We survey the seabed close to shore for polar research stations, and we build our own field equipment. We need an unmanned surface survey vessel for water where our crewed launches can't go.

1. Four boats a year. Building one should cost no more than 15,000 euros, survey instruments excluded.
2. It runs survey lines by itself at 3 knots for 5 hours, and can turn almost on the spot.
3. It carries 15 kg of survey instruments, sonar included.
4. The instruments' faces are fixed. Sonar head: 5.8 kg, four M6 on 100 x 66 mm, two 5 mm dowels 74 mm apart. Lidar: 103 mm across, 1/4-20 screw, two dowels 88.9 mm apart. Positioning antenna: 158 mm across, 5/8-11 socket.
5. Lidar and positioning antenna sit at least 0.9 m above the water. The lidar sees clear ahead and to both sides.
6. Drifting ice pushes on the sonar with up to 300 N, and soundings must stay good. A harder blow must not cost us the sonar or the day's work.
7. Sea water at -2 °C, air down to -10 °C. Electrical equipment to IP67.
8. Draught no more than 0.35 m. Ready to work it weighs no more than 110 kg, and a ship's crane lifts it.
9. It stows in a rack bay 3.2 m long, 1.3 m wide and 1.0 m high, and is made ready without tools.
10. It survives a 200 N pull by hand at its highest point, and 300 N sideways on its underside when dragged ashore.
11. Holed on one side, it stays afloat for recovery.
12. It can be stopped by hand at the boat and by radio, and goes on reporting its position.
13. Batteries charge with the boat closed up.

Our workshop mills, turns, welds, prints and lays up laminate. Regular suppliers do castings, sheet metal, plastics forming and moulding, rubber, coating, extrusions and circuit boards.

---

**What the ice, the crane and the rack ask for**

The budget is 81 kg ready to work. With the plastic shells chosen below, my estimate comes nearer 93 kg, so I size at 93. Four loads matter: 300 N of ice on the sonar, 200 N at the masthead, 300 N sideways under the stern, and the boat set down on two opposite corners.

**Two hulls, with the sonar between them**

A single hull needs width or ballast to carry a metre of mast, and its sonar would hang wholly below the keel. Two slim hulls, 240 mm wide and 900 mm apart, give up to 93 x 9.81 x 0.45 = 410 N m against heeling. They also shelter most of a sonar hung between them, which reaches some 50 mm below their keels. The beam is 1,140 mm.

A moulded bridge deck would join the hulls, but it needs another large tool. Two cross tubes and two rails of 50 x 2 mm aluminium need none. Standing on two corners, each saddle carries 456 N at 180 mm from the rail: 82 N m, or 24 MPa. Carbon tube would save weight that the limit doesn't ask for, so price decides for aluminium.

**Eight hulls a year at this price**

Laminate hulls would be lighter, but each takes a long lay-up. The 110 kg limit leaves room for formed sheet, so the cost aim settles it: shell and deck are vacuum formed from PC-ABS over plugs, with a 3 mm wall. PC-ABS stays tough in frost. Forming asks for 3 degrees of draft on sides, transom and stem, and for a seam, which lies 55 mm below the deck. A bonded strip laps 20 mm onto each half.

Formed walls vary. The front saddle caps therefore stand 1.5 mm clear of the deck, so their screws draw the tube down whatever the thickness. Bulkheads under the saddles take the load into the shell. The pod is formed too, from ASA.

Each hull holds roughly 130 litres, about 30 of them foam. With one hull flooded, 130 + 30 = 160 litres still stand against 93 kg.

**Thrust without rudders or shaft seals**

Rudders are poor at 3 knots and catch ice. A thruster under each stern steers by unequal thrust: one alone gives 110 x 0.45 = 50 N m, and one ahead with one astern turns the boat almost on the spot.

110 N through the ring between hub and duct needs a jet of √(110 / (1,025 x 0.0077)) = 3.7 m/s. A propeller of 95 mm pitch at 3,000 rpm advances 4.75 m/s, which leaves room for slip. The motor gives 2 N m, or 630 W, and 3 N m at peak.

A dry motor needs a shaft seal, which grit and frost wear. I flood the motor instead. Its coils and magnets are sealed in epoxy, polymer bushes run in sea water, and silicon carbide rings take thrust both ways. At eight sets a year no mould pays, so duct, base, cones and propellers are printed solid in PETG and painted with epoxy.

A skeg of 8 mm aluminium stands ahead of the duct and runs under it. Dragged sideways, it takes 300 N at 158 mm below its bracket. The 46 mm tab welded into the bracket, taken alone, sees 300 x 158 / (46 x 8² / 6) = 97 MPa, close to what welded 6061 bears.

**A sonar that gives way and comes back**

A rigid pole passes a hard blow on to the sonar. A shear pin saves the sonar but ends the line until someone rows out. I hang the pole on a pivot, and a 1,900 N gas spring on a lever of 58 mm holds it against a stop with 110 N m. Ice at the sonar's lowest point, 305 mm below the pivot, asks 300 x 0.305 = 91 N m. At -10 °C the gas gives 110 x 263 / 293, about 98 N m, which leaves 7 / 0.305 = 23 N for the drag of the water. At 3 knots, 1,215 N/m² on a front of some 0.02 m² comes to about as much, so the spring has to be stronger. A harder blow swings the sonar 50 degrees aft, above the keels, and the spring returns it. A switch marks the soundings taken off the stop, and that stretch is run again.

The sonar's beam is clamped to the rails at the inertial unit's station. The thin centre deck carries none of the sonar's load. Two dowels keep the heading.

**A mast that folds by hand**

One 28 x 2 mm post would see 200 N x 883 mm / 992 mm³ = 178 MPa, too much for bent 6061-T4. Two hoops of the same tube share the load over four legs. Counting their feet as hinges, a sideways pull puts 50 N over 804 mm on each leg, about 41 MPa.

The rear feet are pivots and the front feet take two ball lock pins. Conical washers load the pivots, so that friction holds the mast where a hand leaves it. I estimate 43 N m when wet, against 36 N m of weight when flat. Frost could eat that margin and drop the mast on someone's hands, so a damper between mast and rail must let it down slowly without help from friction; its force, its stroke and fixings that clear the cable hoses have to be worked out. Lidar and antenna share one plate across both hoops.

**Power, cables and stopping**

Each hull carries a 25.6 V, 48 Ah pack of 9 kg on a heater mat. The two hold 2,460 Wh. At 90 per cent over 5 hours that is 440 W. Instruments, radios and controls take about 105 W and the heaters up to 60, which leaves some 275 W for the drives.

The pack, 560 x 105 mm, drops through a hatch mouth of 816 x 120 mm. The charging socket and main switch sit on a panel in each deck, so charging needs no open lid.

Stop button, radio relay and watchdog are in series with the contactor coils. Any of them cuts the drives, while radios and positioning stay live.

Two plugged leads join each hull to the pod. The mast's cable hoses hang in a bight under the centre deck, which pays out as the mast folds. The sonar's lead runs along the pivot line, where it only twists.

**Order of building and service**

Bulkheads, battery bay and foam go into the open shell, then the deck closes it. Thrusters are built on the bench and screwed up from below into blind holes, so no screw pierces the backing plate. Saddles and frame follow, then sonar, centre deck, pod and mast. Batteries and lids come last. The duct is open aft, so a damaged propeller comes off with two screws.

**Check against the brief**

1. Volume and cost: not costed. Formed shells, stock aluminium tube and printed thrusters serve the aim. Parts, tools and hours have to be priced against the 15,000 euros before release.
2. 3 knots for 5 hours: to be tested. Turning by thrust: to be tested.
3. 15 kg of instruments: met by buoyancy, with 260 litres in the two hulls. Those fitted weigh about 9.5 kg; the full 15 bring the boat to some 99 kg, still under the limit.
4. Instrument faces: met, with M6 holes on 100 x 66 mm and dowel holes 74 mm apart for the sonar, a 1/4-20 screw and dowels 88.9 mm apart for the lidar, and a 5/8-11 stud for the antenna.
5. Height: met at the estimated draught, with the lidar beam about 1.0 m up and the antenna higher. The view is clear ahead and abeam; antenna post and whips shade it astern.
6. Ice: not yet met. At -10 °C the spring has 98 N m against 91 from the ice, and the water's drag on the sonar takes up about all of that margin. The stronger spring, sized for drag and its own tolerance, must go in first; then ice and harder blows are to be tested.
7. IP67: to be tested. Plugs, lidar and camera are rated; the electronics inside rely on the seals of hulls and pod. Cold: not shown. The gas spring is specified for -30 °C; the other units' ratings have to be checked before ordering.
8. Draught about 0.29 m and mass about 93 kg: estimates, to be measured. Four slings of 500 kg each stay on the cross tubes, 1 m long aft and 1.2 m forward; the turn round the tube takes 0.17 m of each. On a single hook the front pair would cut across the pod, at its middle some 60 mm below its top. The lift therefore needs a rated spreader beam, 0.8 m long and held across the boat, with two 0.5 m legs at each end that hook into the slings' eyes. That makes 1.33 m aft and 1.53 m forward, over 1.465 m between the tubes, and puts the beam about 1.2 m above them; the mast ends at 0.93 m. The slings rise 339 mm or more from the middle, outside the pod's 330 and the mast's 309. How level the boat hangs is to be tested at the first lift.
9. Stowing: missed, since without its damper the mast can't be folded safely by hand. The size fits: folded, it is 2.9 m long, 1.14 m wide and about 0.86 m high on its own skegs. Two lock pins free the mast.
10. Handling loads: the mast meets its pull by calculation, with 41 MPa in the legs, where 6061-T4 bears 110, and 200 x 62 / 192 = 65 MPa in the antenna's stud, where T6 bears 240. The post's M8 screw takes 200 x 157 / 11 = 2.9 kN, and even class A4-50 bears 7.7. The skeg's weld, at up to 97 MPa, is to be tested; if it bends, the tab must be lengthened within the skeg's 82 mm root.
11. Holed on one side: the volume suffices; how it lies is to be tested.
12. Stopping: met by the circuit; to be proved on each boat.
13. Closed charging: met by the deck sockets; at 15 A, 48 Ah takes just over 3 hours. In frost the main switches stay on, since they feed the heaters.

Weak spots still open: the formed shells cost about 12 kg over budget. The sonar doesn't stow, and ashore it hangs only some 20 mm clear of the ground, where a stone can reach it. It needs a catch that holds it swung up, which isn't in the model yet. Flooded thrusters can freeze in air, so they are turned by hand before launching; how to thaw one that won't turn has to be worked out. A radio command could start them round those fingers, so each main switch has a key that comes out only when it is off, and whoever turns the propellers pockets both keys first.

The model below doesn't yet have the damper or the stronger gas spring, and I won't release it without them. The spreader beam isn't drawn either: whether the ship has one is still to be asked, and if not, it must come with the boat.

design.py (build123d, millimetres) builds the pieces and their assembly, and ends with product, the parts list, where each made piece names the folder of its shop programs. Its other words: bodies: what moves as one, the first standing still; joins: how the copies of a body hold; joints: a tree, each at 0 in the pose drawn; after: joints that move first; holds_by: the pair that keeps a setting, or hand, or load; stops: copies that meet at the end of a range; loops: pins that close a linkage; cables: drawn only; order: each copy with the way it comes from, and how far; show: about six seconds of the product at work; comes_out: pulls right out; carries: the load of its use; yearly: how many are made in a year; spec: the ratings, loads, sizes and flows of such a product; drives: what moves each axis; tools: tool points with their payload; balances: it walks, flies, swims or balances. Part 1 of 5:

FILE: design.py
"""Polar survey catamaran, 2.6 m: two hulls with ducted thrusters on a clamped tube frame, a sealed pod and a folding sensor mast."""

import functools
import math
from bisect import bisect

from build123d import *


SIDES = (-1, 1)  # starboard, port
UP, DOWN = (Align.CENTER, Align.CENTER, Align.MIN), (Align.CENTER, Align.CENTER, Align.MAX)
CUT = Mode.SUBTRACT
PITCH = {3: 0.5, 4: 0.7, 5: 0.8, 6: 1, 8: 1.25, 10: 1.5}
CLEAR = {3: 3.4, 4: 4.5, 5: 5.5, 6: 6.6, 8: 9}
SINK = {6: 13.5}  # countersink for ISO 10642
FINE = 1.5  # pitch of glands, vents and their nuts
GLUE, TIGHT, BUSH_TIGHT = 0.05, 0.03, 0.09  # a bond line; the interference of a knurled seat, and of a polymer bush
RAW_GLUE = 0.25  # the bond line in the raw bore of a tube; glass beads in the adhesive keep it even
CLINCH_HOLE = 5.4  # for a self-clinching nut M4


def tan(angle):
    return math.tan(math.radians(angle))


def cos(angle):
    return math.cos(math.radians(angle))


def sin(angle):
    return math.sin(math.radians(angle))


def polar(radius, angle, centre=(0, 0)):
    return centre[0] + radius * cos(angle), centre[1] + radius * sin(angle)


# ---- Hulls. Own frame: x from the transom, z = 0 on the deck.
HULL_L, HULL_Y, DECK_Z = 2600, 450, 415
WALL = 3
DRAFT, END_R, END_RUN = 3, 12, 260  # sides, transom and stem lean, to leave the plug
SEAM, BOND = 55, 0.2  # deck and shell meet in a seam below the deck
# x, half width, depth, radius of the deck's shoulder; the lines under water
LINES = [(0, 98, 175, 15), (300, 110, 222, 18), (600, 118, 257, 22), (1000, 120, 283, 25), (1400, 120, 296, 25),
         (1800, 114, 286, 25), (2100, 98, 254, 25), (2350, 68, 200, 25), (2500, 42, 170, 21), (2600, 21, 152, 16)]
STATIONS, BILGE = 40, 0.66
DROOP_X, DROOP = 2350, 32
PAD_X, PAD_L, PAD_W, PAD_H, PAD_DRAFT = 290, 320, 84, 70, 8  # level pad for the thruster
BULKHEAD_T, BULKHEAD_TOP, LIMBER_R = 4, 2, 12  # the bulkheads stand this far above the seam
BULKHEAD_WINDOW, BULKHEAD_WINDOW_AT = (140, 96, 25), (0, 72)  # lightens the front bay bulkhead, above the battery tray
STRIP_T, STRIP_LAP = 2, 20  # the joining strip behind the seam, and its lap on the shell and on the deck
STRIP_ENDS, STRIP_BOW, STRIP_BOW_RUN = (3, 15), 7, 200  # its upper edge leans away from transom, stem and bow; adhesive fills the wedge
BED_T, BED_H, BAY_FOAM_Y = 3, 9, 86  # adhesive under a saddle block; the inner faces of the bay's foam
BAY = (920, 1820)  # ends of the battery bay
KEEL_RUN, KEEL_W, KEEL_T = (520, 2480), 20, 3
DRAIN_X, DRAIN_Y, VENT_Z = (555, 1400), 25, -24  # a drain at the lowest point of the stern and of the battery bay
SWITCH_X, CHARGE_X, SOCKET_X = 725, 790, (845, 885)  # main switch, charging socket, signal and power plug
GLAND_D, VENT_D, POWER_D, HOSE_GLAND_D, STOP_D, SWITCH_D = 16, 12, 20, 25, 22, 32  # threads of the wall fittings
SEAL_T, SEATED = 2, 1.5  # their sealing washers, free and squeezed

# ---- Hatches: middle, length, width, end width and side width of the coaming, knobs
AFT_HATCH = (262, 280, 160, 32, 20, [(x, y) for x in (-129, 129) for y in (-45, 45)])
LONG_HATCH = (1375, 880, 160, 32, 20, [(x, y) for x in (-429, 429) for y in (-45, 45)])
POD_HATCH = (1776, 484, 436, 35, 35, [(x, y) for x in (-229, 0, 229) for y in (-205, 0, 205) if x or y])
COAMING_H, LID_T, LID_R, MOUTH_R = 18, 5, 16, 10
PANEL_HATCH = (800, 264, 144, 29, 37, [(x, y) for x in (-100, 0, 100) for y in (-53.5, 53.5)])  # the frame under each deck's switch panel
PANEL_T, PANEL_GAP, PANEL_FRAME_H, PANEL_LAP = WALL, 0.5, 10, 12  # the panel lies flush in the deck; its frame reaches this far beyond it
PANEL_INSERT = (5.6, 6)  # the hole for a heat-set insert M4, 6.3 over its knurl, and the insert's length
GROOVE_AT, GROOVE_W, GROOVE_H, GASKET_W, GASKET_T = 8, 9, 4, 7, 6
RIB_T, RIB_H, RIB_IN = 5, 30, 10  # under the lids, this far inside the mouth
AFT_RIB, LONG_RIB, POD_RIB = 200, 800, 350
INSERT_D, INSERT_L, KNOB_STUD = 8, 12, 16  # the hole for a heat-set insert M6, 8.7 over its knurl
STRAP_W, STRAP_T, BUCKLE = 25, 1.2, (33, 14, 4)
ANCHOR_Z, ANCHOR_SCREW, ANCHOR_FOOT, ANCHOR_BAR = 7.5, 21, 2, (5, 3)
STRAP_HOLE = (5.6, 9)  # diameter and depth, for a heat-set insert M4, 6.3 over its knurl

# ---- Frame. Own frame: z = 0 on the axes of the tubes.
TUBE_D, TUBE_WALL = 50, 2
SADDLE_X, SADDLE_H = (585, 2050), 38
SHEER = math.degrees(math.atan2(SADDLE_H, SADDLE_X[1] - SADDLE_X[0]))
TUBE_Z = DECK_Z + SADDLE_X[1] * sin(SHEER)
TUBE_X = (SADDLE_X[0] * cos(SHEER) - SADDLE_H * sin(SHEER), SADDLE_X[1] * cos(SHEER))
TUBE_L = (964, 1060)
PLUG_RIM, PLUG_IN, PLUG_D = 4, 16, TUBE_D - 2 * TUBE_WALL - 2 * RAW_GLUE
SPLIT = 0.5  # each half of a rail clamp stops this short of the middle, so that the screws squeeze the tube
LINER_T, LINER_WRAP, LINER_HOLE, SEAT_R = 2, 350, 8, 26.7  # a saddle squeezes its liner by 15%
TAKE_UP = 1.5  # a front cap stands clear of the deck, so that its screws draw the tube down whatever wall forming leaves
SADDLE_W, SADDLE_L, ARCH_R, EAR_T, ARCH_FILLET, LIP_R = 100, 60, 33, 10, 7.5, 10
SADDLE_SCREWS = [(x, y) for x in (-42, 42) for y in (-18, 18)]
PIN_D, PIN_L, PIN_HOLE = 6, 16, 6.2
BLOCK_EAR, BLOCK_FOOT, BLOCK_TAP = 22, 28, 15.5  # 3 of metal under the drill's point keep the hull tight
BLOCK_WAIST, BLOCK_FILLET = (76, 40), 7.5  # its width under the ears, and the depth at which it has narrowed to its foot
RAIL_Y = 270
CLAMP_W, CLAMP_L, CLAMP_H, SEAT_H, CLAMP_SCREW, CLAMP_TAP, CLAMP_EDGE = 78, 25, 31, 40, 32, 16, 2
CAP_R, CAP_EAR, CAP_FILLET, SEAT_TOP, SEAT_EAR = 30.5, 17, 3.5, 28, 20
SPIGOT_D, SPIGOT_L, SPIGOT_BORE, SPIGOT_LEAD = PLUG_D, 35, 38, 1
RAIL_L = TUBE_X[1] - TUBE_X[0] - 2 * CLAMP_H

# ---- Centre deck and sonar
WELL_X, WELL_L, WELL_W, WELL_T, WELL_SIDE, WELL_END_W = 1115, 350, 618, 3, 43, 344
WELL_EDGE = 0.3  # its cut edges are broken by this much before it is coated
WELL_BOLTS = [(x, y * RAIL_Y) for x in (-145, 145) for y in SIDES]
HANDLE_X, HANDLE_L, HANDLE_H = 70, 96, 26
IMU_AT, IMU_SIZE = (5, 280), (120, 46, 26)
IMU_SCREW, IMU_DOWEL = 48, 30
# The sonar hangs from a beam between the rails, right under the inertial unit. Own frame of its pole: the pivot at the origin.
BEAM_X, BEAM_L = WELL_X + IMU_AT[0], 2 * (RAIL_Y - CLAMP_H)
SWING, SWING_DROP, POLE_RAKE, POLE_L, POLE_WALL = 50, 60, 30, 170, 3
POLE_HEAD_W, POLE_HEAD_R, POLE_HEAD_FOOT, POLE_HEAD_FILLET = 56, 22, 40, 8
NOSE_ROOT, NOSE_X, NOSE_BOTTOM, NOSE_TOP = 30, 60, -14, 8  # the head's nose, ahead of the pivot
HOME_X, HOME_SCREW, HOME_SCREW_L = 48, 10, 50  # the stop screw in the nose; the home switch stands beside it
HOME_Y, HOME_D, HOME_PITCH, HOME_L, HOME_GAP, HOME_NUT = 19, 12, 1, 60, 1.5, (17, 4)
SWING_BUSH = (18, 12, 24, 1, 16)  # seat, length, rim, its thickness, bore
SWING_BOLT, SWING_BOLT_L, SWING_THREAD_L, SWING_PLAY, SWING_WASHER = 10, 90, 26, 0.2, (20, 2)
SWING_SLEEVE_D, SWING_FLOAT, SHIM_T = 15.9, 0.5, 1  # the fork is two shims wider than the sleeve; they are picked to suit it as welded
SWING_SLEEVE_L = POLE_HEAD_W + 2 * SWING_BUSH[3] + SWING_FLOAT
HANGER_T, HANGER_R = 6, (34, 20)  # round the beam, and round the pivot
HANGERS_W = SWING_SLEEVE_L + 2 * SHIM_T + 2 * HANGER_T
BEAM_EYE, POLE_EYE = (-47, 34), (-161, -161)  # the gas spring's pins, both behind the pivot, one above it and one below
SPRING_LUG_T, SPRING_EYE_R, SPRING_PIN_D, SPRING_BUSH_D, SPRING_PIN_PLAY = 8, 12, 10, 12, 0.1
BEAM_LUG_R, BEAM_LUG_TOP, BEAM_LUG_RELIEF, POLE_LUG_FALL, SWITCH_TAB_W = 33, 48, 25, 15, 24
GAS_L, GAS_STROKE, GAS_TUBE_D, GAS_ROD_D = 228, 50, 28, 14  # from pin to pin, extended
CLEVIS_W, CLEVIS_L, CLEVIS_SLOT, CLEVIS_NOSE, CLEVIS_NECK = 20, 40, 10.3, 12, (18, 15)  # DIN 71752 G 10 x 20
CLIP_GROOVE, CLIP_D, CLIP_T, CLIP_PLAY = 8, 16, 1, 0.2  # DIN 6799 8
FLANGE_L, FLANGE_W, FLANGE_T, FLANGE_BORE, POLE_DRAIN = 136, 100, 8, 30, (6, 155)
FLANGE_SCREWS = [(x, y) for x in (-50, 50) for y in (-33, 33)]
SONAR_DOWELS, SONAR_DOWEL_D, FLANGE_ANODE = [(0, side * 37) for side in SIDES], 5, (-24, 36)
SONAR_LEAD_D, POLE_TIES, POLE_LEAD_TURN = 8, (55, 95), 235  # the lead runs on the pole's starboard quarter, clear of the gas spring
BY_POLE = (TUBE_D + SONAR_LEAD_D) / 2 + 1
ANODE_D, ANODE_H, ANODE_SEAT = 28, 9, 5

# ---- Pod, in the frame's coordinates
POD_TOP, POD_EDGE_R, POD_DRAFT, POD_BROW = 204, 14, 3, 2130
POD_WALL = 3.3  # what forming leaves of 5 mm sheet
POD_PLAN = [(1448, 208, 40), (1622, 330, 40), (2215, 330, 260), (2345, 225, 120), (2377, 140, 60)]  # x, half width, corner radius
POD_NOSE = (2377, 128)
POD_FACETS = [((1800, 268, 204), (0, 0.5, 0.87)), ((2190, 300, 174), (0.33, 0.52, 0.79)), ((1555, 262, 190), (-0.4, 0.6, 0.69))]  # point, outward
CHIN_X, CHIN_R, NOTCH_R = 2295, 90, 28  # the chin is a rounded trim of the skirt, which does not turn under
FLOOR_Z, FLOOR_T, SPACER_D, WASHER_T = 60, 5, 25, 1.6
POD_BOLTS = [(x, y * RAIL_Y) for x in (1690, 1950) for y in SIDES]
FLOOR_GAP, COVE_W, COVE_H = 2, 14, 8  # round the floor, and the adhesive that fills it and laps floor and wall
PILLAR_D, PILLAR_PIN, PILLAR_Y = 25, 10, 222
PILLARS = [(x, math.copysign(PILLAR_Y, y)) for x, y in POD_BOLTS]
PORT_Z = 92
POD_GLANDS = [-112, -76, -22, 22, 76, 112]  # y of: starboard power, starboard signal, sonar, inertial unit, port signal, port power
HOSE_GLAND_Y, HOME_GLAND_AT, STOP_AT, START_AT, POD_VENT_AT = 156, (0, 122), (100, 152), (35, 152), (-40, 152)
POD_LEADS = [*[(y, PORT_Z) for y in POD_GLANDS], HOME_GLAND_AT]
PUCK_X = 2100

# ---- Electronics tray, about its middle
TRAY_L, TRAY_W, TRAY_T, MOUNT_H = 400, 350, 3, 15
TRAY_MOUNTS = [(x, y) for x in (-185, 185) for y in (-160, 160)]
TRAY_Z = FLOOR_Z + FLOOR_T + MOUNT_H
TRAY_UNITS = {"Survey computer": ((85, -100), (150, 110, 50)), "Sonar interface": ((85, 100), (150, 110, 46)),
              "Network switch": ((128, 0), (100, 60, 28)), "Autopilot": ((0, 0), (70, 44, 22)),
              "Positioning receiver": ((-62, 142), (70, 50, 25)), "Link radio": ((-62, -142), (70, 50, 25)),
              "Converter": ((-135, 86), (64, 45, 28)), "Kill receiver": ((-135, -86), (64, 40, 20)), "Fuse block": ((-46, 82), (60, 46, 24))}
TRAY_SOCKETS = {name: 9 if name in ("Network switch", "Fuse block") else 5 for name in TRAY_UNITS}  # nine: eight ways and the supply
FINGER_HOLES = [(-67, 0), (-46, -75)]
TRAY_LEDGE = 12  # each unit stands on a ledge round a window
BOARD_WINDOW = (68, 84, 10)  # under the control board: lighter, and air reaches its underside
LUG, LUG_T, SOCKET_H = 12, 3, 6
BOARD_AT, BOARD_L, BOARD_W, BOARD_T, BOARD_R, BOARD_HOLE_D, STANDOFF_H = (-138, 0), 100, 110, 1.6, 3, 3.2, 10
BOARD_HOLES = [(x, y) for x in (-45, 45) for y in (-50, 50)]
BOARD_PLUGS = {"port pack": (-40, 37), "starboard pack": (-40, 19), "converter": (34, 41), "sonar": (14, 40), "stop": (-40, 10), "port hull": (-40, -7),
               "starboard hull": (-40, -32.5), "kill": (-22, -47), "lights": (-5, -47), "leak": (11, -47), "start": (23, -47), "home": (34, -47), "autopilot": (42, -14)}

# ---- Battery bay, in the hull's frame
BAY_W, BAY_T, BAY_SIDE, BAY_END_W, BAY_END, BAY_Z = 108, 2, 30, 90, 30, -215
BAY_X = sum(BAY) / 2
BAY_L = BAY[1] - BAY[0] - BULKHEAD_T - 4 * BAY_T
BAY_BOLTS = [(y, 16) for y in (-28, 28)]
PACK_X, PACK_SIZE, MAT_T, TIE_X = 1255, (560, 105, 135), 1.5, (1045, 1465)
STRAP_SLOT, STRAP_SLOT_Z = (30, 4), 16  # in the tray's sides
PACK_STOP_T, PACK_PLAY, PACK_STOP_GAP, PACK_STOP_LIP, PACK_STOP_FLARE, MAT_WAY = 3, 1, 0.2, 18, 30, (24, 8)  # the heater's leads pass under the stop
BAY_UNITS = {"Main fuse": ((1578, 0), (56, 30, 28)), "Charge fuse": ((1630, 0), (56, 26, 24)), "Branch fuse": ((1682, 0), (56, 26, 24)),
             "Contactor": ((1735, 0), (56, 48, 56))}
BAY_PROBE_X, BAY_PROBE_L = 1785, 67
BAY_WINDOWS, BAY_WINDOW = (1110, 1205, 1300), (74, 70)  # under the pack, clear of its straps: lighter, and the tray drains
HAND_HOLE_Y, HAND_HOLE = 9, (70, 74)  # through tray and heater mat; with the pack out, a socket goes straight down onto the drain's nut

# ---- Thruster. Own frame: z forward from the front of the motor base, y up. Under water
THRUSTER_X = 290
DUCT_R, DUCT_BORE_R, DUCT_FRONT, DUCT_REAR, DUCT_PAD, DUCT_PAD_W = 70, 58, -16, -88, 74, 54
DUCT_SCREWS = [(x, z) for x in (-17, 17) for z in (-42, -76)]
HUB_R, HUB_L, HUB_WALL, DISC_T = 30, 20, 3, 6
ARM_ANGLES, FOOT_Z, FOOT_L, FOOT_W, FOOT_R, PRINT_PLAY = (45, 135, 225, 315), -25, 14, 12, (52, 64), 0.2
TAIL_L, TAIL_SEAT, FLUSH_D, INLET_D, INLET_R, MOUTH_Z = 52, 8, 7, 5, 20, (26, 31)
STATOR_Z, STATOR_L, STATOR_D, STATOR_BORE, BEARING_END = -22, 25, 46, 20, -47
STATOR_FLAT, SHOULDER_D, SHOULDER_Z = 9, 24, -19
BUSH_D, BUSH_L, BUSH_RIM_D, BUSH_RIM, FLUTE_D = 12, 10, 14, 1.5, 1.6
THRUST_D, THRUST_T, RUNNER_T, WATER_GROOVE = 24, 2.5, 1.5, (2, 0.8)
SHAFT_D, SHAFT_PLAY, SHAFT_NOSE, SHAFT_STEP_D, SHAFT_FLAT, SHAFT_FLAT_L, END_PLAY = 8, 0.15, 16, 6, 0.6, 6, 0.2  # the play is that of the bushes once pressed in
BELL_D, BELL_END, BELL_PLATE, PROP_SCREW = 54, -56, 5, 16
COLLAR_D, COLLAR_L = 18, 10
PROP_R, PROP_PITCH, PROP_BLADES, BLADE_Z, BLADE_EDGE, PROP_END_T = 56.5, 95, 3, -48, 1.6, 4
BLADE = [(20, 32, 5.4), (33, 40, 4.4), (45, 44, 3.4), (58, 40, 2.6)]  # radius, chord, thickness
CONE_L, CONE_SCREW, CONE_SEAT, PILOT_D = 48, 21, 6, 2.8
MOTOR_LEAD_D, LEAD_Y, LEAD_X = 12, 20, 30  # the motor lead enters the base at y, and rises this far ahead of it
POT, POT_WALL, JACKET_Z, POT_MOUTH, POT_MOUTH_Y = (18, 13.6), 2, -11, (16, 7.4), 17  # its jacket ends in a pocket of resin, which narrows toward the coils
CORE_D, CORE_Y, CORE_PITCH = 4.6, 16.5, 4.8  # its three cores reach the coils side by side, over 5 inside the magnet bell's rim
BRACKET_L, BRACKET_W, BRACKET_T = 290, 60, 8
BRACKET_SCREWS = [(x, y) for x in (-112, 112) for y in (-17, 17)]
SKEG_T, SKEG_ROOT, SKEG_HEEL, SKEG_TAB, SKEG_ANODE = 8, (58, 140), 98, (76, 122), (88, 70)  # along x from the middle of the pad
SHOE_H, SHOE_GAP = 20, 4.5
THRUSTER_Z = SHOE_H + SHOE_GAP + DUCT_R
SKEG_H = THRUSTER_Z + DUCT_PAD
PAD_Z = SKEG_H + BRACKET_T + SEATED
BACKING_L, BACKING_W, BACKING_T, BACKING_TAP = 280, 56, 15, 9.5
ESC_X, ESC_SIZE, ESC_TAP = -45, (90, 46, 26), 9

# ---- Mast, in the frame's coordinates: rear hoop, front hoop. Its hinge and lock
MAST_D, MAST_WALL, MAST_BEND_R = 28, 2, 85
FOOT_X, RAKE, PIVOT_Z = (698, 858), (30, 32.5), 50
KINK_Z, HEAD_Z, HEAD_Y = 128, 746, 215
SPLAY = math.degrees(math.atan2(RAIL_Y - HEAD_Y, HEAD_Z - KINK_Z))
EYE_T, EYE_FLAT, EYE_L, EYE_SPIGOT, EYE_BORE = 14, 20, 30, 20, 11
PIVOT_D, PIVOT_PLAY, PIVOT_RIM_D, PIVOT_RIM, CHEEK_T, CHEEK_TOP, FORK_R = 8, 0.1, 22, 1.5, 6, 62, 3.2
PIVOT_BORE, FORK_GAP = 8.2, 0.4  # pressing closes the bushes by 0.09; the eyes stand clear of the forks' floors
FORK_W = EYE_T + 2 * PIVOT_RIM + 0.1
CHEEKS_W = FORK_W + 2 * CHEEK_T
PIVOT_L, PIVOT_THREAD_L, PIVOT_SPRING = 55, 22, (18, 2)  # a pair of conical washers lies on each cheek
WEB_T, LIGHT_PLATE_Z, WINDOW_PLATE_Z, WINDOW_BAR = 3, (538, 611), (296, 400), 12
LIGHT_AT, LIGHT_SCREW, LIGHT_HOLE = (456, 576), 20, 8
WHIP_Z, WHIP_Y, WHIP_L, WHIP_RAKE, TAB_T, TAB_W = 412, 288, (560, 470), (31.5, 35.5), 6, 40
TAB_ROOT, TAB_COPE = 26, 14.47
N_D, N_PITCH, N_L, N_NUT = 15.875, 25.4 / 24, 20, 4  # type N bulkhead, 5/8-24 UNEF; 10 of it stay free for the plug
HEAD_T, HEAD_REAR, HEAD_W, HEAD_SCREW_Y = 6, 280, 170, 70
POST_X, POST_D, POST_L, POST_FOOT_D, POST_FOOT_T, POST_FOOT_EDGE, POST_TAP = 361, 22, 95, 70, 10, 3, 18
STUD_D, STUD_PITCH, STUD_L, RELIEF_D, RELIEF_L = 15.875, 25.4 / 11, 18, 12.5, 5  # 5/8-11 UNC survey thread
LIDAR_X, LIDAR_D, LIDAR_BASE, LIDAR_WINDOW, LIDAR_CAP, LIDAR_DOWEL, LIDAR_DOWEL_D = 476, 103, 22, 66, 10, 44.45, 4
LIDAR_SCREW = 6.35  # 1/4-20 UNC
CAMERA_X, CAMERA_D, CAMERA_H, CAMERA_SCREW = 423, 96, 46, 32
HOSE_D, HOSE_AHEAD, HOSE_INBOARD = 22, 32, 19
HOSE_TIES, TIE_W, TIE_T, TIE_HEAD = (195, 470, 640), 7.6, 1.2, (7, 10, 12)
LIGHT_LEAD_D, LEAD_BEHIND, LEAD_INBOARD, LEAD_TIES = 4, 17, 9, (145, 420)  # the side lights' leads, down the front legs
BOSS_L, AERIAL_HOLE, CAMERA_HOLE, SLEEVE_D, KEY_HOLE_X, KEY_HOLE = 9, 16, 12, 8, 347, 56

# ---- Lifting slings, starboard side, in the frame's coordinates: x, y, z, width, and how far the webbing leans outboard
SLING_T, SLING_EYE_Y = 4, (365, 339)
REAR_SLING = [(586, -365, 27.5, 36, 0), (640, -364, 30, 42, 17), (710, -360, 23, 46, 45), (790, -355, 13, 48, 58), (865, -349, 19, 46, 48), (935, -330, 56, 46, 38),
              (1010, -262, 62, 46, 34), (1100, -200, 59, 46, 32), (1200, -155, 58, 46, 30), (1285, -115, 57, 44, 28)]
FRONT_SLING = [(2034, -338, 24, 14, 90), (1992, -335, 52, 30, 90), (1932, -332, 96, 34, 90), (1876, -329, 140, 34, 87), (1826, -323, 177, 34, 55), (1770, -290, 203, 36, 31),
               (1700, -240, 228, 38, 15), (1625, -182, 233, 40, 0), (1545, -125, 233, 42, 0), (1470, -88, 216, 44, 0), (1400, -60, 162, 44, 20), (1335, -42, 94, 44, 15),
               (1280, -36, 56, 44, 0)]

# ---- Where things lie
FRAME = Pos(0, 0, TUBE_Z)
LEVEL = Rot(0, SHEER, 0) * Pos(0, 0, -DECK_Z)  # level coordinates, seen from the hull
FLIP = Rot(180, 0, 0)
HULLS = [Pos(0, side * HULL_Y, DECK_Z) * Rot(0, -SHEER, 0) for side in SIDES]
PADS = [Pos(PAD_X, side * HULL_Y, PAD_Z) for side in SIDES]
THRUSTERS = [Plane((THRUSTER_X, side * HULL_Y, THRUSTER_Z), (0, 1, 0), (1, 0, 0)).location for side in SIDES]
BAY_TRAYS = [hull * Pos(BAY_X, 0, BAY_Z) for hull in HULLS]
SADDLES = [hull * Pos(x, 0, z) for hull in HULLS for x, z in zip(SADDLE_X, (SADDLE_H, 0))]
WELL = FRAME * Pos(WELL_X, 0, SEAT_H + WELL_T)
TRAY = FRAME * Pos(POD_HATCH[0], 0, TRAY_Z + TRAY_T)
BOARD = TRAY * Pos(*BOARD_AT, STANDOFF_H - TRAY_T)
HEAD = FRAME * Pos(0, 0, HEAD_Z + MAST_D / 2 + HEAD_T)
CHIN_PLATE = FRAME * Pos(0, 0, HEAD_Z - MAST_D / 2 - HEAD_T)


def facing(origin, way, x_dir=None):
    """A place whose z points that way."""
    return Plane(origin=origin, x_dir=x_dir, z_dir=way).location


def on_transom(z):
    return facing((abs(z + SEAM) * tan(DRAFT), 0, z), (-cos(DRAFT), 0, math.copysign(sin(DRAFT), z + SEAM)), (0, 1, 0))


def on_bottom(x):
    """Beside the keel guard, looking out of the hull."""
    here, ahead, behind = (faired(LINES, x + step)[1] for step in (0, 1, -1))
    return facing((x, DRAIN_Y, -here), ((behind - ahead) / 2, 0, -1), (0, 1, 0))


def on_pod_rear(y, z):
    return facing((POD_PLAN[0][0] + z * tan(POD_DRAFT), y, z), (-cos(POD_DRAFT), 0, sin(POD_DRAFT)), (0, 1, 0))


def leg_x(hoop, z):
    return FOOT_X[hoop] - (z - PIVOT_Z) * tan(RAKE[hoop])


def leg_y(z):
    return RAIL_Y - (z - KINK_Z) * tan(SPLAY)


def on_hoop(hoop, y=0):
    """The plane of a hoop, from its pivot: x to port, y up the rake."""
    return facing((FOOT_X[hoop], y, PIVOT_Z), (cos(RAKE[hoop]), 0, sin(RAKE[hoop])), (0, 1, 0))


def on_mast_side(side, x=0, z=KINK_Z):
    """The plane of both legs of one side: x forward, y up, z to starboard."""
    return facing((x, side * leg_y(z), z), (0, -cos(SPLAY), -side * sin(SPLAY)), (1, 0, 0))


def on_whip_tab(side, rake):
    return facing((leg_x(0, WHIP_Z), side * leg_y(WHIP_Z), WHIP_Z), (-sin(rake), 0, cos(rake)), (0, side, 0))


# Folded, the rear legs lie on the rail ends; raised, the front eyes land in their forks just past the pinned position.
LAND = math.degrees(FORK_GAP / (FOOT_X[1] - FOOT_X[0]))
REST = (FOOT_X[0] - TUBE_X[0] - CLAMP_H + CLAMP_EDGE, CLAMP_W / 2 - PIVOT_Z)
FOLD = 90 - RAKE[0] - math.degrees(math.atan2(REST[1], REST[0]) + math.asin(MAST_D / 2 / math.hypot(*REST)))


# ======================================================================== Common features
def bore(d, depth):
    """A flat-bottomed hole, down from the current places."""
    Cylinder(d / 2, depth, align=DOWN, mode=CUT)


def drilled(d, depth):
    """A blind hole that ends in the drill's point."""
    bore(d, depth)
    with Locations((0, 0, -depth)):
        Cone(0, d / 2, 0.3 * d, align=DOWN, mode=CUT)


def tapped(size, depth):
    """A blind thread, with its core hole two pitches deeper."""
    bore(size, depth)
    bore(round(size - PITCH[size], 1), depth + 2 * PITCH[size])


def countersunk(size, depth):
    bore(CLEAR[size], depth)
    Cone(CLEAR[size] / 2, SINK[size] / 2, (SINK[size] - CLEAR[size]) / 2, align=DOWN, mode=CUT)


def turned(*profile):
    """A solid of revolution about z, through (radius, z)."""
    with BuildPart() as part:
        with BuildSketch(Plane.XZ):
            Polygon(*profile, align=None)
        revolve(axis=Axis.Z)
    return part.part


def pipe(d, wall, length):
    with BuildPart() as part:
        with BuildSketch():
            Circle(d / 2)
            Circle(d / 2 - wall, mode=CUT)
        extrude(amount=length / 2, both=True)
    return part.part


def folded_tray(length, width, t, side, end_width, end):
    """A sheet with its flat on z = 0 and four flanges bent up, at an inside radius of one thickness."""
    with BuildPart() as part:
        Box(length, width, t, align=UP)
        for plane, half, run, height in ((Plane.YZ, width / 2, length, side), (Plane.XZ, length / 2, end_width, end)):
            with BuildSketch(plane):
                with BuildLine():
                    RadiusArc((half, 0), (half + 2 * t, 2 * t), -2 * t)
                    Polyline((half + 2 * t, 2 * t), (half + 2 * t, height), (half + t, height), (half + t, 2 * t))
                    RadiusArc((half + t, 2 * t), (half, t), t)
                    Line((half, t), (half, 0))
                make_face()
                mirror(about=Plane.YZ)
            extrude(amount=run / 2, both=True)
    return part.part


def faired(rows, x):
    """The other columns at x, on curves that pass through the rows and never overshoot them."""
    k = min(max(bisect([row[0] for row in rows], x) - 1, 0), len(rows) - 2)
    rates = [[(v - u) / (b[0] - a[0]) for u, v in zip(a, b)] for a, b in zip(rows, rows[1:])]
    slopes = [rates[0], *([2 * p * q / (p + q) if p * q > 0 else 0 for p, q in zip(a, b)] for a, b in zip(rates, rates[1:])), rates[-1]]
    h = rows[k + 1][0] - rows[k][0]
    t = (x - rows[k][0]) / h
    return [(1 + 2 * t) * (1 - t) ** 2 * a + t * (1 - t) ** 2 * h * p + t * t * (3 - 2 * t) * b + t * t * (t - 1) * h * q
            for a, b, p, q in zip(rows[k], rows[k + 1], slopes[k], slopes[k + 1])][1:]


def port_hole(thread):
    """For a fitting's thread."""
    return thread if thread == HOSE_GLAND_D else thread + 0.5


def lug_holes(at, size):
    """The two screws of a boxed unit."""
    return [(at[0] + way * (size[0] + LUG) / 2, at[1]) for way in SIDES]


def bay_lugs(at, size):
    """In the battery bay the units lie across the hull."""
    return [(at[0] - BAY_X, way * (size[0] + LUG) / 2) for way in SIDES]


# ======================================================================== Hulls
def hull_lines(x, way, inset=0):
    """Half width at the seam, height from the seam and corner radius of the deck (way 1) or the shell (way -1), inset from the skin."""
    def skin(x):
        half, depth, shoulder = faired(LINES, x)
        if way > 0:
            return half, SEAM - DROOP * max(0, (x - DROOP_X) / (HULL_L - DROOP_X)) ** 2, shoulder
        return half, depth - SEAM, BILGE * (half - (depth - SEAM) * tan(DRAFT)) + 4 * (x / HULL_L) ** 8
    here, ahead, behind = skin(x), skin(x + 1), skin(x - 1)
    return (*(here[k] - inset * math.hypot(1, (ahead[k] - behind[k]) / 2) for k in (0, 1)), here[2] - inset)


def hull_section(half, height, radius, start):
    """A U with drafted sides, from start to height above the seam."""
    with BuildSketch() as section:
        foot, top = half - start * tan(DRAFT), half - height * tan(DRAFT)
        Polygon((foot, start), (top, height), (-top, height), (-foot, start), align=None)
        fillet(section.vertices().group_by(Axis.Y)[-1], radius)
    return section.face()


def hull_loft(way, inset, start, x0, x1, count):
    """Toward the ends the sections lean, which gives transom and stem their draft."""
    sections = []
    for x in (x0 + (x1 - x0) * k / count for k in range(count + 1)):
        lean = tan(DRAFT) * (max(0, 1 - (x - inset) / END_RUN) ** 3 - max(0, 1 - (HULL_L - inset - x) / END_RUN) ** 3)
        sections.append(Plane((x, 0, -SEAM), (0, way, 0), (1, 0, -way * lean)) * hull_section(*hull_lines(x, way, inset), start))
    with BuildPart() as part:
        loft(sections)
    return part.part


def hull_half(way, inset, start):
    with BuildPart() as part:
        add(hull_loft(way, inset, start, inset, HULL_L - inset, STATIONS))
        ends = part.faces().filter_by(GeomType.PLANE).sort_by(Axis.X)
        fillet([e for f in (ends[0], ends[-1]) for e in f.edges() if way * (e.center().Z + SEAM) > start + 1], END_R - inset)
    return part.part


def thruster_pad(inset):
    with BuildPart() as part:
        with BuildSketch(Plane(LEVEL * Pos(PAD_X, 0, PAD_Z + inset))):
            shrink = inset * (1 / cos(PAD_DRAFT) - tan(PAD_DRAFT))
            SlotOverall(PAD_L - 2 * shrink, PAD_W - 2 * shrink)
        extrude(amount=PAD_H, taper=-PAD_DRAFT)
        fillet(part.faces().sort_by(Axis.Z)[0].edges(), END_R - inset)
    return part.part


@functools.cache
def shell_body(inset, start):
    with BuildPart() as part:
        add(hull_half(-1, inset, start))
        add(thruster_pad(inset))
    return part.part


@functools.cache
def deck_body(inset, start):
    """With the trough in which the front cross tube lies."""
    with BuildPart() as part:
        add(hull_half(1, inset, start))
        with Locations((SADDLE_X[1], 0, 0)):
            Cylinder(SEAT_R + inset, HULL_Y, rotation=(90, 0, 0), mode=CUT)
        trough = [f for f in part.faces().filter_by(GeomType.CYLINDER) if abs(f.center().X - SADDLE_X[1]) < SEAT_R]
        fillet([e for f in trough for e in f.edges() if sum(e in g.edges() for g in trough) == 1], LIP_R - inset)
    return part.part


GLAND_X = THRUSTER_X + LEAD_X - PAD_X
PAD_HOLES = [(x, y, CLEAR[6]) for x, y in BRACKET_SCREWS] + [(GLAND_X, 0, port_hole(POWER_D))]
DECK_HOLES = [(at + x, y, CLEAR[6]) for at in SADDLE_X for x, y in SADDLE_SCREWS]


def wall_hole(d):
    Cylinder(d / 2, 4 * WALL, mode=CUT)


def make_hull_shell():
    with BuildPart() as part:
        add(shell_body(0, 0))
        add(shell_body(WALL, -1), mode=CUT)
        for x, y, d in PAD_HOLES:
            with Locations(LEVEL * Pos(PAD_X + x, y, PAD_Z)):
                wall_hole(d)
        with Locations([on_bottom(x) for x in DRAIN_X]):
            wall_hole(port_hole(GLAND_D))
    return part.part


def hatch_mouth(hatch, grow=0):
    """The opening of a hatch, or a line that runs round it."""
    _, length, width, end, side, _ = hatch
    with BuildSketch() as mouth:
        RectangleRounded(length - 2 * end + 2 * grow, width - 2 * side + 2 * grow, MOUTH_R + grow)
    return mouth.sketch


def panel_outline(grow=0):
    with BuildSketch() as edge:
        RectangleRounded(*[size - 2 * PANEL_LAP + 2 * grow for size in PANEL_HATCH[1:3]], LID_R + grow)
    return edge.sketch


def make_deck():
    with BuildPart() as part:
        add(deck_body(0, BOND))
        add(deck_body(WALL, -1), mode=CUT)
        for hatch in (AFT_HATCH, LONG_HATCH):
            extrude(Pos(hatch[0], 0) * hatch_mouth(hatch), amount=2 * WALL, both=True, mode=CUT)
        extrude(Pos(PANEL_HATCH[0], 0) * panel_outline(PANEL_GAP), amount=2 * WALL, both=True, mode=CUT)
        for x, y, d in DECK_HOLES:
            with Locations((x, y)):
                wall_hole(d)
        with Locations(on_transom(VENT_Z)):
            wall_hole(port_hole(VENT_D))
    return part.part


BULKHEAD_X = (SADDLE_X[0], *BAY, SADDLE_X[1])


def strip_line(rise, inset):
    """A line round the hull, rise above the seam and inset from the wall."""
    upper, lean = rise > 0, abs(rise) * tan(DRAFT) + 3 * GLUE + inset
    x0, x1 = WALL + lean + upper * STRIP_ENDS[0], HULL_L - WALL - lean - upper * STRIP_ENDS[1]
    edge = [(x, hull_lines(x, -1, WALL + lean)[0] - upper * STRIP_BOW * max(0, 1 - (HULL_L - x) / STRIP_BOW_RUN) ** 2)
            for x in (x0 + (x1 - x0) * k / STATIONS for k in range(STATIONS + 1))]
    with BuildSketch() as line:
        with BuildLine():
            for side in SIDES:
                Spline([(x, side * y) for x, y in edge])
            for x, y in (edge[0], edge[-1]):
                Line((x, -y), (x, y))
        make_face()
        fillet(line.vertices(), END_R - WALL + 1 - inset)
    return Pos(0, 0, rise - SEAM) * line.face()


def make_seam_strip():
    """Limp off the roll, so it follows the shell as formed and is cut to length there; it rests in the bulkheads' notches, and the deck slips over it."""
    with BuildPart() as part:
        for inset, mode in ((0, Mode.ADD), (STRIP_T, CUT)):
            loft([strip_line(way * STRIP_LAP, inset) for way in (-1, 0, 1)], ruled=True, mode=mode)
    return part.part


def bulkhead(x):
    """Own frame: y down from the seam, z forward. It stands on the shell's bottom, and the open shell's sides are drawn in against it."""
    faces = [hull_lines(x + way * BULKHEAD_T / 2, -1, WALL + 2 * GLUE) for way in SIDES]
    half, height, radius = min(f[0] for f in faces), min(f[1] for f in faces), max(f[2] for f in faces)
    with BuildPart() as part:
        with BuildSketch():
            add(hull_section(half, height, radius, STRIP_LAP + GLUE))
            with Locations((0, -BULKHEAD_TOP)):
                Rectangle(2 * (half - 2 * STRIP_T), 2 * STRIP_LAP, align=(Align.CENTER, Align.MIN))
            if x in BAY:
                with Locations([(y, -SEAM - BAY_Z - z) for y, z in BAY_BOLTS]):
                    Circle(CLEAR[5] / 2, mode=CUT)
            if x == BAY[1]:
                with Locations((0, height)):
                    Circle(LIMBER_R, mode=CUT)  # the room ahead drains into the bay
                with Locations(BULKHEAD_WINDOW_AT):
                    RectangleRounded(*BULKHEAD_WINDOW, mode=CUT)
        extrude(amount=BULKHEAD_T)
    return part.part


def make_rear_saddle_bulkhead():
    return bulkhead(BULKHEAD_X[0])


def make_rear_bay_bulkhead():
    return bulkhead(BULKHEAD_X[1])


def make_front_bay_bulkhead():
    return bulkhead(BULKHEAD_X[2])


def make_front_saddle_bulkhead():
    return bulkhead(BULKHEAD_X[3])


FOAM_TOP = STRIP_LAP + 1


def make_stern_foam():
    """Poured round the heads of the battery tray's screws."""
    with BuildPart() as part:
        add(hull_loft(-1, WALL + GLUE, FOAM_TOP, BULKHEAD_X[0] + BULKHEAD_T / 2, BULKHEAD_X[1] - BULKHEAD_T / 2, 5))
        with Locations([facing((BAY[0], y, BAY_Z + z), (1, 0, 0)) for y, z in BAY_BOLTS]):
            bore(12, 8)
    return part.part


def make_bow_foam():
    with BuildPart() as part:
        add(hull_loft(-1, WALL + 4 * GLUE, FOAM_TOP, BULKHEAD_X[3] + BULKHEAD_T / 2, HULL_L - 3 * END_R, 8))
    return part.part


def make_bay_foam(side):
    """Poured behind a shutter: it backs the skin against ice, and keeps the pack warm. The bilge stays open."""
    with BuildPart() as part:
        add(hull_loft(-1, WALL + 2 * GLUE, FOAM_TOP, BAY[0] + BULKHEAD_T / 2, BAY[1] - BULKHEAD_T / 2, 14))
        split(bisect_by=Plane((0, side * BAY_FOAM_Y, 0), z_dir=(0, side, 0)))
    return part.part


def make_block_bed():
    """Adhesive astride a bulkhead's top; it takes up the height at which the deck comes to lie."""
    with BuildPart() as part:
        with Locations((0, 0, BED_T)):
            Box(BLOCK_FOOT, SADDLE_L, BED_H, align=DOWN)
        Box(BULKHEAD_T, SADDLE_L, BED_H, align=DOWN, mode=CUT)
    return part.part


def make_keel_guard():
    keel = [(x, -faired(LINES, x)[1] - GLUE) for x in range(KEEL_RUN[0], KEEL_RUN[1] + 1, 40)]
    with BuildPart() as part:
        with BuildSketch(Plane.XZ):
            with BuildLine():
                Spline(keel)
                Spline([(x, z - KEEL_T) for x, z in keel])
                for x, z in (keel[0], keel[-1]):
                    Line((x, z), (x, z - KEEL_T))
            make_face()
        extrude(amount=KEEL_W / 2, both=True)
    return part.part


def make_backing_plate():
    """Anodised, and set into the thruster pad on elastic polyurethane; it also spreads the controller's heat. Its blind threads lie behind gasket and sealing washers."""
    with BuildPart() as part:
        with BuildSketch():
            SlotOverall(BACKING_L, BACKING_W)
        extrude(amount=BACKING_T)
        with Locations([Pos(x, y, 0) * FLIP for x, y in BRACKET_SCREWS]):
            tapped(6, BACKING_TAP)
        with Locations((GLAND_X, 0, BACKING_T)):
            bore(POWER_D, BACKING_T)
        with Locations([(x, y, BACKING_T) for x, y in lug_holes((ESC_X, 0), ESC_SIZE)]):
            tapped(4, ESC_TAP)
    return part.part


BAY_HOLES = [hole for at, size in BAY_UNITS.values() for hole in bay_lugs(at, size)]


def bay_windows():
    with BuildSketch() as windows:
        with Locations([(x - BAY_X, 0) for x in BAY_WINDOWS]):
            RectangleRounded(*BAY_WINDOW, 10)
        with Locations((DRAIN_X[1] - BAY_X, HAND_HOLE_Y)):
            RectangleRounded(*HAND_HOLE, 10)
    return windows.sketch


def make_battery_tray():
    with BuildPart() as part:
        add(folded_tray(BAY_L, BAY_W, BAY_T, BAY_SIDE, BAY_END_W, BAY_END))
        with Locations([(x, y, BAY_T) for x, y in BAY_HOLES]):
            bore(CLINCH_HOLE, BAY_T)
        extrude(bay_windows(), amount=BAY_T, mode=CUT)
        with Locations((BAY_PROBE_X - BAY_X, 0, BAY_T)):
            bore(port_hole(VENT_D), BAY_T)
        with Locations([facing((way * (BAY_L / 2 + 2 * BAY_T), y, z), (way, 0, 0)) for way in SIDES for y, z in BAY_BOLTS]):
            bore(CLEAR[5], BAY_T)
        with BuildSketch(Plane.XZ):
            with Locations([(x - BAY_X, STRAP_SLOT_Z) for x in TIE_X]):
                RectangleRounded(*STRAP_SLOT, 1)
        extrude(amount=BAY_W, both=True, mode=CUT)
    return part.part


PACK_STOP_W, PACK_STOP_H = BAY_W + 2 * BAY_T - 2 * PACK_STOP_GAP, BAY_SIDE - BAY_T


def pack_stop_outline(height):
    """Its lower corners clear the tray's bends."""
    with BuildSketch() as plate:
        Rectangle(PACK_STOP_W, height, align=(Align.CENTER, Align.MIN))
        chamfer(plate.vertices().group_by(Axis.Y)[0], BAY_T)
        RectangleRounded(MAT_WAY[0], 2 * MAT_WAY[1], 3, mode=CUT)
    return plate.sketch


def make_pack_stop():
    """Welded to the tray's floor and both its sides, with the pack behind z = 0; its lip leads the pack in."""
    t = PACK_STOP_T
    with BuildPart() as part:
        extrude(pack_stop_outline(PACK_STOP_H), amount=t)
        revolve(part.faces().sort_by(Axis.Y)[-1], Axis((0, PACK_STOP_H, 2 * t), (1, 0, 0)), PACK_STOP_FLARE)
        extrude(part.faces().filter_by(GeomType.PLANE).sort_by(Axis.Y)[-1], amount=PACK_STOP_LIP)
    return part.part


# ======================================================================== Hatches
ANCHOR_SEATS = [facing((0, side * LONG_HATCH[2] / 2, ANCHOR_Z), (0, side, 0), (1, 0, 0)) for side in SIDES]
STRAP_HOLES = [seat * Pos(way * ANCHOR_SCREW, 0, 0) for seat in ANCHOR_SEATS for way in SIDES]


def coaming(hatch, height=COAMING_H, insert=(INSERT_D, INSERT_L)):
    """The lid closes on its top; the groove leaves the gasket squeezed by a third."""
    with BuildPart() as part:
        with BuildSketch():
            RectangleRounded(hatch[1], hatch[2], LID_R)
            add(hatch_mouth(hatch), mode=CUT)
        extrude(amount=height)
        with BuildSketch(Plane.XY.offset(height)):
            add(hatch_mouth(hatch, GROOVE_AT + GROOVE_W / 2))
            add(hatch_mouth(hatch, GROOVE_AT - GROOVE_W / 2), mode=CUT)
        extrude(amount=-GROOVE_H, mode=CUT)
        with Locations([(x, y, height) for x, y in hatch[5]]):
            bore(insert[0], insert[1] + 1)
        if hatch is LONG_HATCH:
            with Locations(STRAP_HOLES):
                drilled(*STRAP_HOLE)
    return part.part


def gasket(hatch):
    """Soft closed-cell EPDM sponge; it hugs the groove's inner wall."""
    with BuildPart() as part:
        with BuildSketch():
            add(hatch_mouth(hatch, GROOVE_AT - GROOVE_W / 2 + GASKET_W))
            add(hatch_mouth(hatch, GROOVE_AT - GROOVE_W / 2), mode=CUT)
        extrude(amount=GASKET_T)
    return part.part


def lid(hatch):
    with BuildPart() as part:
        with BuildSketch():
            RectangleRounded(hatch[1], hatch[2], LID_R)
            with Locations(hatch[5]):
                Circle(CLEAR[6] / 2, mode=CUT)
        extrude(amount=LID_T)
    return part.part


def make_aft_coaming():
    return coaming(AFT_HATCH)


def make_long_coaming():
    return coaming(LONG_HATCH)


def make_pod_coaming():
    return coaming(POD_HATCH)


def make_aft_gasket():
    return gasket(AFT_HATCH)


def make_long_gasket():
    return gasket(LONG_HATCH)


def make_pod_gasket():
    return gasket(POD_HATCH)


def make_aft_lid():
    return lid(AFT_HATCH)


def make_long_lid():
    return lid(LONG_HATCH)


def make_pod_lid():
    return lid(POD_HATCH)


def make_panel_frame():
    """Bonded under the deck, round the switch panel's opening."""
    return coaming(PANEL_HATCH, PANEL_FRAME_H, PANEL_INSERT)


def make_panel_gasket():
    return gasket(PANEL_HATCH)


def make_switch_panel():
    """Main switch and sockets are nutted on it at the bench. Six screws free it, and it lifts out on the bights of their leads."""
    with BuildPart() as part:
        with BuildSketch():
            add(panel_outline())
            with Locations(PANEL_HATCH[5]):
                Circle(CLEAR[4] / 2, mode=CUT)
            for x, size in zip((SWITCH_X, CHARGE_X, *SOCKET_X), (SWITCH_D, POWER_D, GLAND_D, POWER_D)):
                with Locations((x - PANEL_HATCH[0], 0)):
                    Circle(port_hole(size) / 2, mode=CUT)
        extrude(amount=PANEL_T)
    return part.part


def rib(length):
    """Bonded on edge under a lid, so that the lid stays down on its gasket between the knobs."""
    with BuildPart() as part:
        with BuildSketch() as side:
            Rectangle(length, RIB_H, align=(Align.CENTER, Align.MIN))
            fillet(side.vertices().group_by(Axis.Y)[-1], RIB_H / 2)
        extrude(amount=RIB_T)
    return part.part


def make_aft_rib():
    return rib(AFT_RIB)


def make_long_rib():
    return rib(LONG_RIB)


def make_pod_rib():
    return rib(POD_RIB)


STRAP_SPAN, STRAP_TOP = LONG_HATCH[2], COAMING_H + LID_T
EYE_TOP = ANCHOR_Z + ANCHOR_BAR[0] / 2 + STRAP_T

def make_lid_strap():
    """Webbing, with an eye round each anchor; its over-centre buckle draws the middle of the long lid down onto the coaming."""
    with BuildPart() as part:
        with BuildSketch(Plane.YZ) as section:
            with Locations((0, EYE_TOP)):
                Rectangle(STRAP_SPAN + 2 * STRAP_T, STRAP_TOP + STRAP_T - EYE_TOP, align=(Align.CENTER, Align.MIN))
                Rectangle(STRAP_SPAN, STRAP_TOP - EYE_TOP, align=(Align.CENTER, Align.MIN), mode=CUT)
            fillet(section.vertices().group_by(Axis.Y)[-1], STRAP_T)
            with Locations([(side * (STRAP_SPAN / 2 + STRAP_T + ANCHOR_BAR[1] / 2), ANCHOR_Z) for side in SIDES]):
                Rectangle(ANCHOR_BAR[1] + 2 * STRAP_T, ANCHOR_BAR[0] + 2 * STRAP_T)
                Rectangle(ANCHOR_BAR[1], ANCHOR_BAR[0], mode=CUT)
        extrude(amount=STRAP_W / 2, both=True)
    return part.part


def make_lid_buckle():
    """Closed; it lies on the webbing, at z = 0."""
    with BuildPart() as part:
        with BuildSketch():
            RectangleRounded(*BUCKLE[:2], 2)
            Rectangle(STRAP_W - 2, BUCKLE[1] - 5, mode=CUT)
        extrude(amount=BUCKLE[2])
    return part.part


def make_strap_anchor():
    """A footman loop, its feet on z = 0."""
    with BuildPart() as part:
        with BuildSketch():
            SlotCenterToCenter(2 * ANCHOR_SCREW, 10)
            Rectangle(2 * ANCHOR_SCREW - 9, 10, mode=CUT)
        extrude(amount=ANCHOR_FOOT)
        Box(2 * ANCHOR_SCREW - 8, ANCHOR_BAR[0], STRAP_T + ANCHOR_BAR[1], align=UP)
        Box(STRAP_W + 2, ANCHOR_BAR[0], STRAP_T, align=UP, mode=CUT)
        with Locations([(way * ANCHOR_SCREW, 0, ANCHOR_FOOT) for way in SIDES]):
            bore(CLEAR[4], ANCHOR_FOOT)
    return part.part


# ======================================================================== Thrusters
def radial(angle, r, z):
    """A place on a thruster whose z points outward and whose x points forward."""
    return facing((r * cos(angle), r * sin(angle), z), (cos(angle), sin(angle), 0), (0, 0, 1))


def make_duct():
    """Nozzle and mounting pad. It is open aft, so that the propeller comes off with the motor in place."""
    with BuildPart() as part:
        with BuildSketch(Plane.XZ):
            with BuildLine():
                lip_in, lip_out, throat = (DUCT_R - 6, DUCT_FRONT), (DUCT_R - 3, DUCT_FRONT), (DUCT_BORE_R, DUCT_FRONT - 16)
                shoulder, waist, tail = (DUCT_R, DUCT_FRONT - 5), (DUCT_R, DUCT_FRONT - 24), (DUCT_BORE_R + 4, DUCT_REAR)
                Line(lip_in, lip_out)
                TangentArc(shoulder, lip_out, tangent=(0, 1))
                Line(shoulder, waist)
                TangentArc(waist, tail, tangent=(0, -1))
                Polyline(tail, (DUCT_BORE_R, DUCT_REAR), throat)
                TangentArc(throat, lip_in, tangent=(0, 1))
            make_face()
        revolve(axis=Axis.Z)
        with BuildSketch(Plane.XZ.offset(-DUCT_PAD)):
            with Locations((0, (DUCT_SCREWS[0][1] + DUCT_SCREWS[1][1]) / 2)):
                RectangleRounded(DUCT_PAD_W, DUCT_PAD_W - 1, 8)
        extrude(amount=DUCT_PAD - DUCT_BORE_R + 6)
        bore(2 * DUCT_BORE_R, -DUCT_REAR)
        with Locations([facing((x, DUCT_PAD, z), (0, 1, 0)) for x, z in DUCT_SCREWS]):
            bore(INSERT_D, INSERT_L + 1.5)
        with Locations([radial(angle, FOOT_R[1] + PRINT_PLAY, FOOT_Z - FOOT_L / 2) for angle in ARM_ANGLES]):
            Box(2 * FOOT_L, FOOT_W + 2 * PRINT_PLAY, FOOT_W, align=(Align.MIN, Align.CENTER, Align.MAX), mode=CUT)
        with Locations([radial(angle, DUCT_R + 1, FOOT_Z) for angle in ARM_ANGLES]):
            bore(7.5, 4)
            bore(4, 10)
    return part.part


CONE_SCREWS = [(side * CONE_SCREW, 0) for side in SIDES]
INLETS = [(INLET_R * cos(angle), INLET_R * sin(angle)) for angle in (45, 135, 235, 270, 305)]  # water passes nose cone, base, stator, bell, hub and tail cone


def keyed_seat(play):
    """The round with one flat on which stator and base sit."""
    with BuildSketch() as seat:
        Circle(STATOR_BORE / 2 - GLUE + play)
        with Locations((0, STATOR_FLAT + play)):
            Rectangle(STATOR_BORE, STATOR_BORE, align=(Align.CENTER, Align.MIN), mode=CUT)
    return seat.sketch


CORES = [(Vector(way * 2.6, LEAD_Y + (1.5 if way else -3), JACKET_Z), Vector(way * CORE_PITCH, CORE_Y, STATOR_Z)) for way in (-1, 0, 1)]  # from the jacket to the coils


def lead_pocket():
    with BuildPart() as part:
        for z, y, size, corner in ((0, LEAD_Y, POT, 5), (JACKET_Z, LEAD_Y, POT, 5), (SHOULDER_Z, POT_MOUTH_Y, POT_MOUTH, 2)):
            with BuildSketch(Plane.XY.offset(z)):
                with Locations((0, y)):
                    RectangleRounded(*size, corner)
        loft(ruled=True)
    return part.part


def make_lead_potting():
    """It seals the end of the motor lead's jacket, and holds lead and cores fast in the base."""
    with BuildPart() as part:
        add(lead_pocket())
        with Locations((0, LEAD_Y)):
            bore(MOTOR_LEAD_D, -JACKET_Z)
        for start, end in CORES:
            with Locations(facing(end, end - start)):
                bore(CORE_D, (end - start).length + 1.5)
    return part.part


def make_motor_base():
    """Hub, a boss for the bearing tube, a pocket for the lead, and four swept arms."""
    with BuildPart() as part:
        Cylinder(HUB_R, HUB_L, align=DOWN)
        for angle in ARM_ANGLES:
            with BuildSketch(Plane(radial(angle, HUB_R - 2, -HUB_L / 2))):
                Ellipse(HUB_L / 2 - 1, 4)
            with BuildSketch(Plane(radial(angle, FOOT_R[0] + 0.5, FOOT_Z))):
                Ellipse(FOOT_L / 2 - 0.5, 3.5)
            loft()
        with Locations([radial(angle, FOOT_R[0], FOOT_Z) for angle in ARM_ANGLES]):
            Box(FOOT_L, FOOT_W, FOOT_R[1] - FOOT_R[0], align=UP)
        with Locations((0, 0, -DISC_T)):
            bore(2 * (HUB_R - HUB_WALL), HUB_L)
        Cylinder(SHOULDER_D / 2 + 1, -SHOULDER_Z, align=DOWN)
        Box(POT[0] + 2 * POT_WALL, HUB_R - HUB_WALL, -SHOULDER_Z, align=(Align.CENTER, Align.MIN, Align.MAX))
        with Locations(CONE_SCREWS):
            Cylinder(6.5, HUB_L - 3, align=DOWN)
            bore(PILOT_D, HUB_L - 6)
        extrude(keyed_seat(PRINT_PLAY), amount=SHOULDER_Z, mode=CUT)
        add(lead_pocket(), mode=CUT)
        with Locations(INLETS):
            bore(INLET_D, DISC_T)
        with Locations([radial(angle, FOOT_R[1], FOOT_Z) for angle in ARM_ANGLES]):
            bore(PILOT_D, 11)
    return part.part


def make_bearing_tube():
    """Bonded into the base up to its shoulder; the stator's seat and the bore for both bushes are turned in one chucking."""
    r, shoulder = STATOR_BORE / 2 - GLUE, SHOULDER_D / 2
    with BuildPart() as part:
        add(turned((BUSH_D / 2, 0), (BUSH_D / 2, BEARING_END), (r - 0.5, BEARING_END), (r, BEARING_END + 0.5), (r, STATOR_Z), (shoulder, STATOR_Z),
                   (shoulder, SHOULDER_Z), (r, SHOULDER_Z), (r, -0.5), (r - 0.5, 0)))
        with Locations((0, STATOR_FLAT)):
            Box(SHOULDER_D, SHOULDER_D, -BEARING_END, align=(Align.CENTER, Align.MIN, Align.MAX), mode=CUT)
    return part.part


def flanged_bush(d, length, rim_d, rim, bore_d):
    """It is pressed into a seat of d up to its rim, on z = 0, which the next piece keeps there."""
    r = (d + BUSH_TIGHT) / 2
    with BuildPart() as part:
        add(turned((bore_d / 2, rim), (bore_d / 2, -length), (r - 0.4, -length), (r, 0.4 - length), (r, 0), (rim_d / 2, 0), (rim_d / 2, rim)))
    return part.part


def make_shaft_bush():
    """As pressed in, with three flutes for the water; its rim centres the thrust ring."""
    with BuildPart() as part:
        add(turned((SHAFT_D / 2, BUSH_RIM), (SHAFT_D / 2, -BUSH_L), (BUSH_D / 2 - 0.4, -BUSH_L), (BUSH_D / 2, 0.4 - BUSH_L), (BUSH_D / 2, 0), (BUSH_RIM_D / 2, 0), (BUSH_RIM_D / 2, BUSH_RIM)))
        with PolarLocations(SHAFT_D / 2, 3):
            Cylinder(FLUTE_D / 2, 3 * BUSH_L, mode=CUT)
    return part.part


def make_thrust_ring():
    """Bonded on an end of the bearing tube; four grooves feed its face with water. 110 N on 260 mm2 at 3 m/s is 1.3 MPa m/s, a tenth of what wet silicon carbide bears."""
    with BuildPart() as part:
        add(make_ring(THRUST_D, BUSH_RIM_D + 2 * GLUE, 0, THRUST_T))
        with Locations([Pos(0, 0, THRUST_T) * Rot(0, 0, turn) for turn in (0, 90)]):
            Box(2 * THRUST_D, *WATER_GROOVE, align=DOWN, mode=CUT)
    return part.part


BELL_HUB = BEARING_END - THRUST_T - RUNNER_T
COLLAR_Z = THRUST_T + END_PLAY + RUNNER_T


def make_shaft():
    """Its knurled end is pressed into the magnet bell up to the shoulder; the collar's screw bears on the flat."""
    r, step = (SHAFT_D - SHAFT_PLAY) / 2, (SHAFT_STEP_D + TIGHT) / 2
    with BuildPart() as part:
        add(turned((0, SHAFT_NOSE), (0, BELL_END), (step - 0.5, BELL_END), (step, BELL_END + 0.5), (step, BELL_HUB), (r, BELL_HUB), (r, SHAFT_NOSE - 0.5), (r - 0.5, SHAFT_NOSE)))
        with Locations((r - SHAFT_FLAT, 0, COLLAR_Z + COLLAR_L / 2)):
            Box(2, SHAFT_D, SHAFT_FLAT_L, align=(Align.MIN, Align.CENTER, Align.CENTER), mode=CUT)
    return part.part


def make_collar():
    with BuildPart() as part:
        Cylinder(COLLAR_D / 2, COLLAR_L, align=UP)
        chamfer(part.edges().filter_by(GeomType.CIRCLE), 0.5)
        Hole(SHAFT_D / 2)
        with Locations(radial(0, COLLAR_D / 2, COLLAR_L / 2)):
            bore(4, COLLAR_D / 2)
    return part.part


def make_stator():
    """Twelve coated teeth with their coils."""
    with BuildPart() as part:
        with BuildSketch(Plane.XY.offset(STATOR_Z - 3)):
            Circle(STATOR_D / 2)
            with PolarLocations(STATOR_D / 2 - 3, 12, 15):
                Rectangle(12, 1.6, mode=CUT)
        extrude(amount=6 - STATOR_L)
        with Locations((0, 0, STATOR_Z)):
            Cylinder(STATOR_BORE / 2 + 2.5, STATOR_L, align=DOWN)
            with PolarLocations(STATOR_D / 2 - 6.5, 12):
                Box(7, 5.4, STATOR_L, align=DOWN)
        extrude(keyed_seat(GLUE), amount=BEARING_END, mode=CUT)
    return part.part


PROP_SCREWS = [(side * PROP_SCREW, 0) for side in SIDES]
FLUSH_HOLES = [(side * PROP_SCREW * cos(angle), side * PROP_SCREW * sin(angle)) for angle in (65, 115) for side in SIDES]
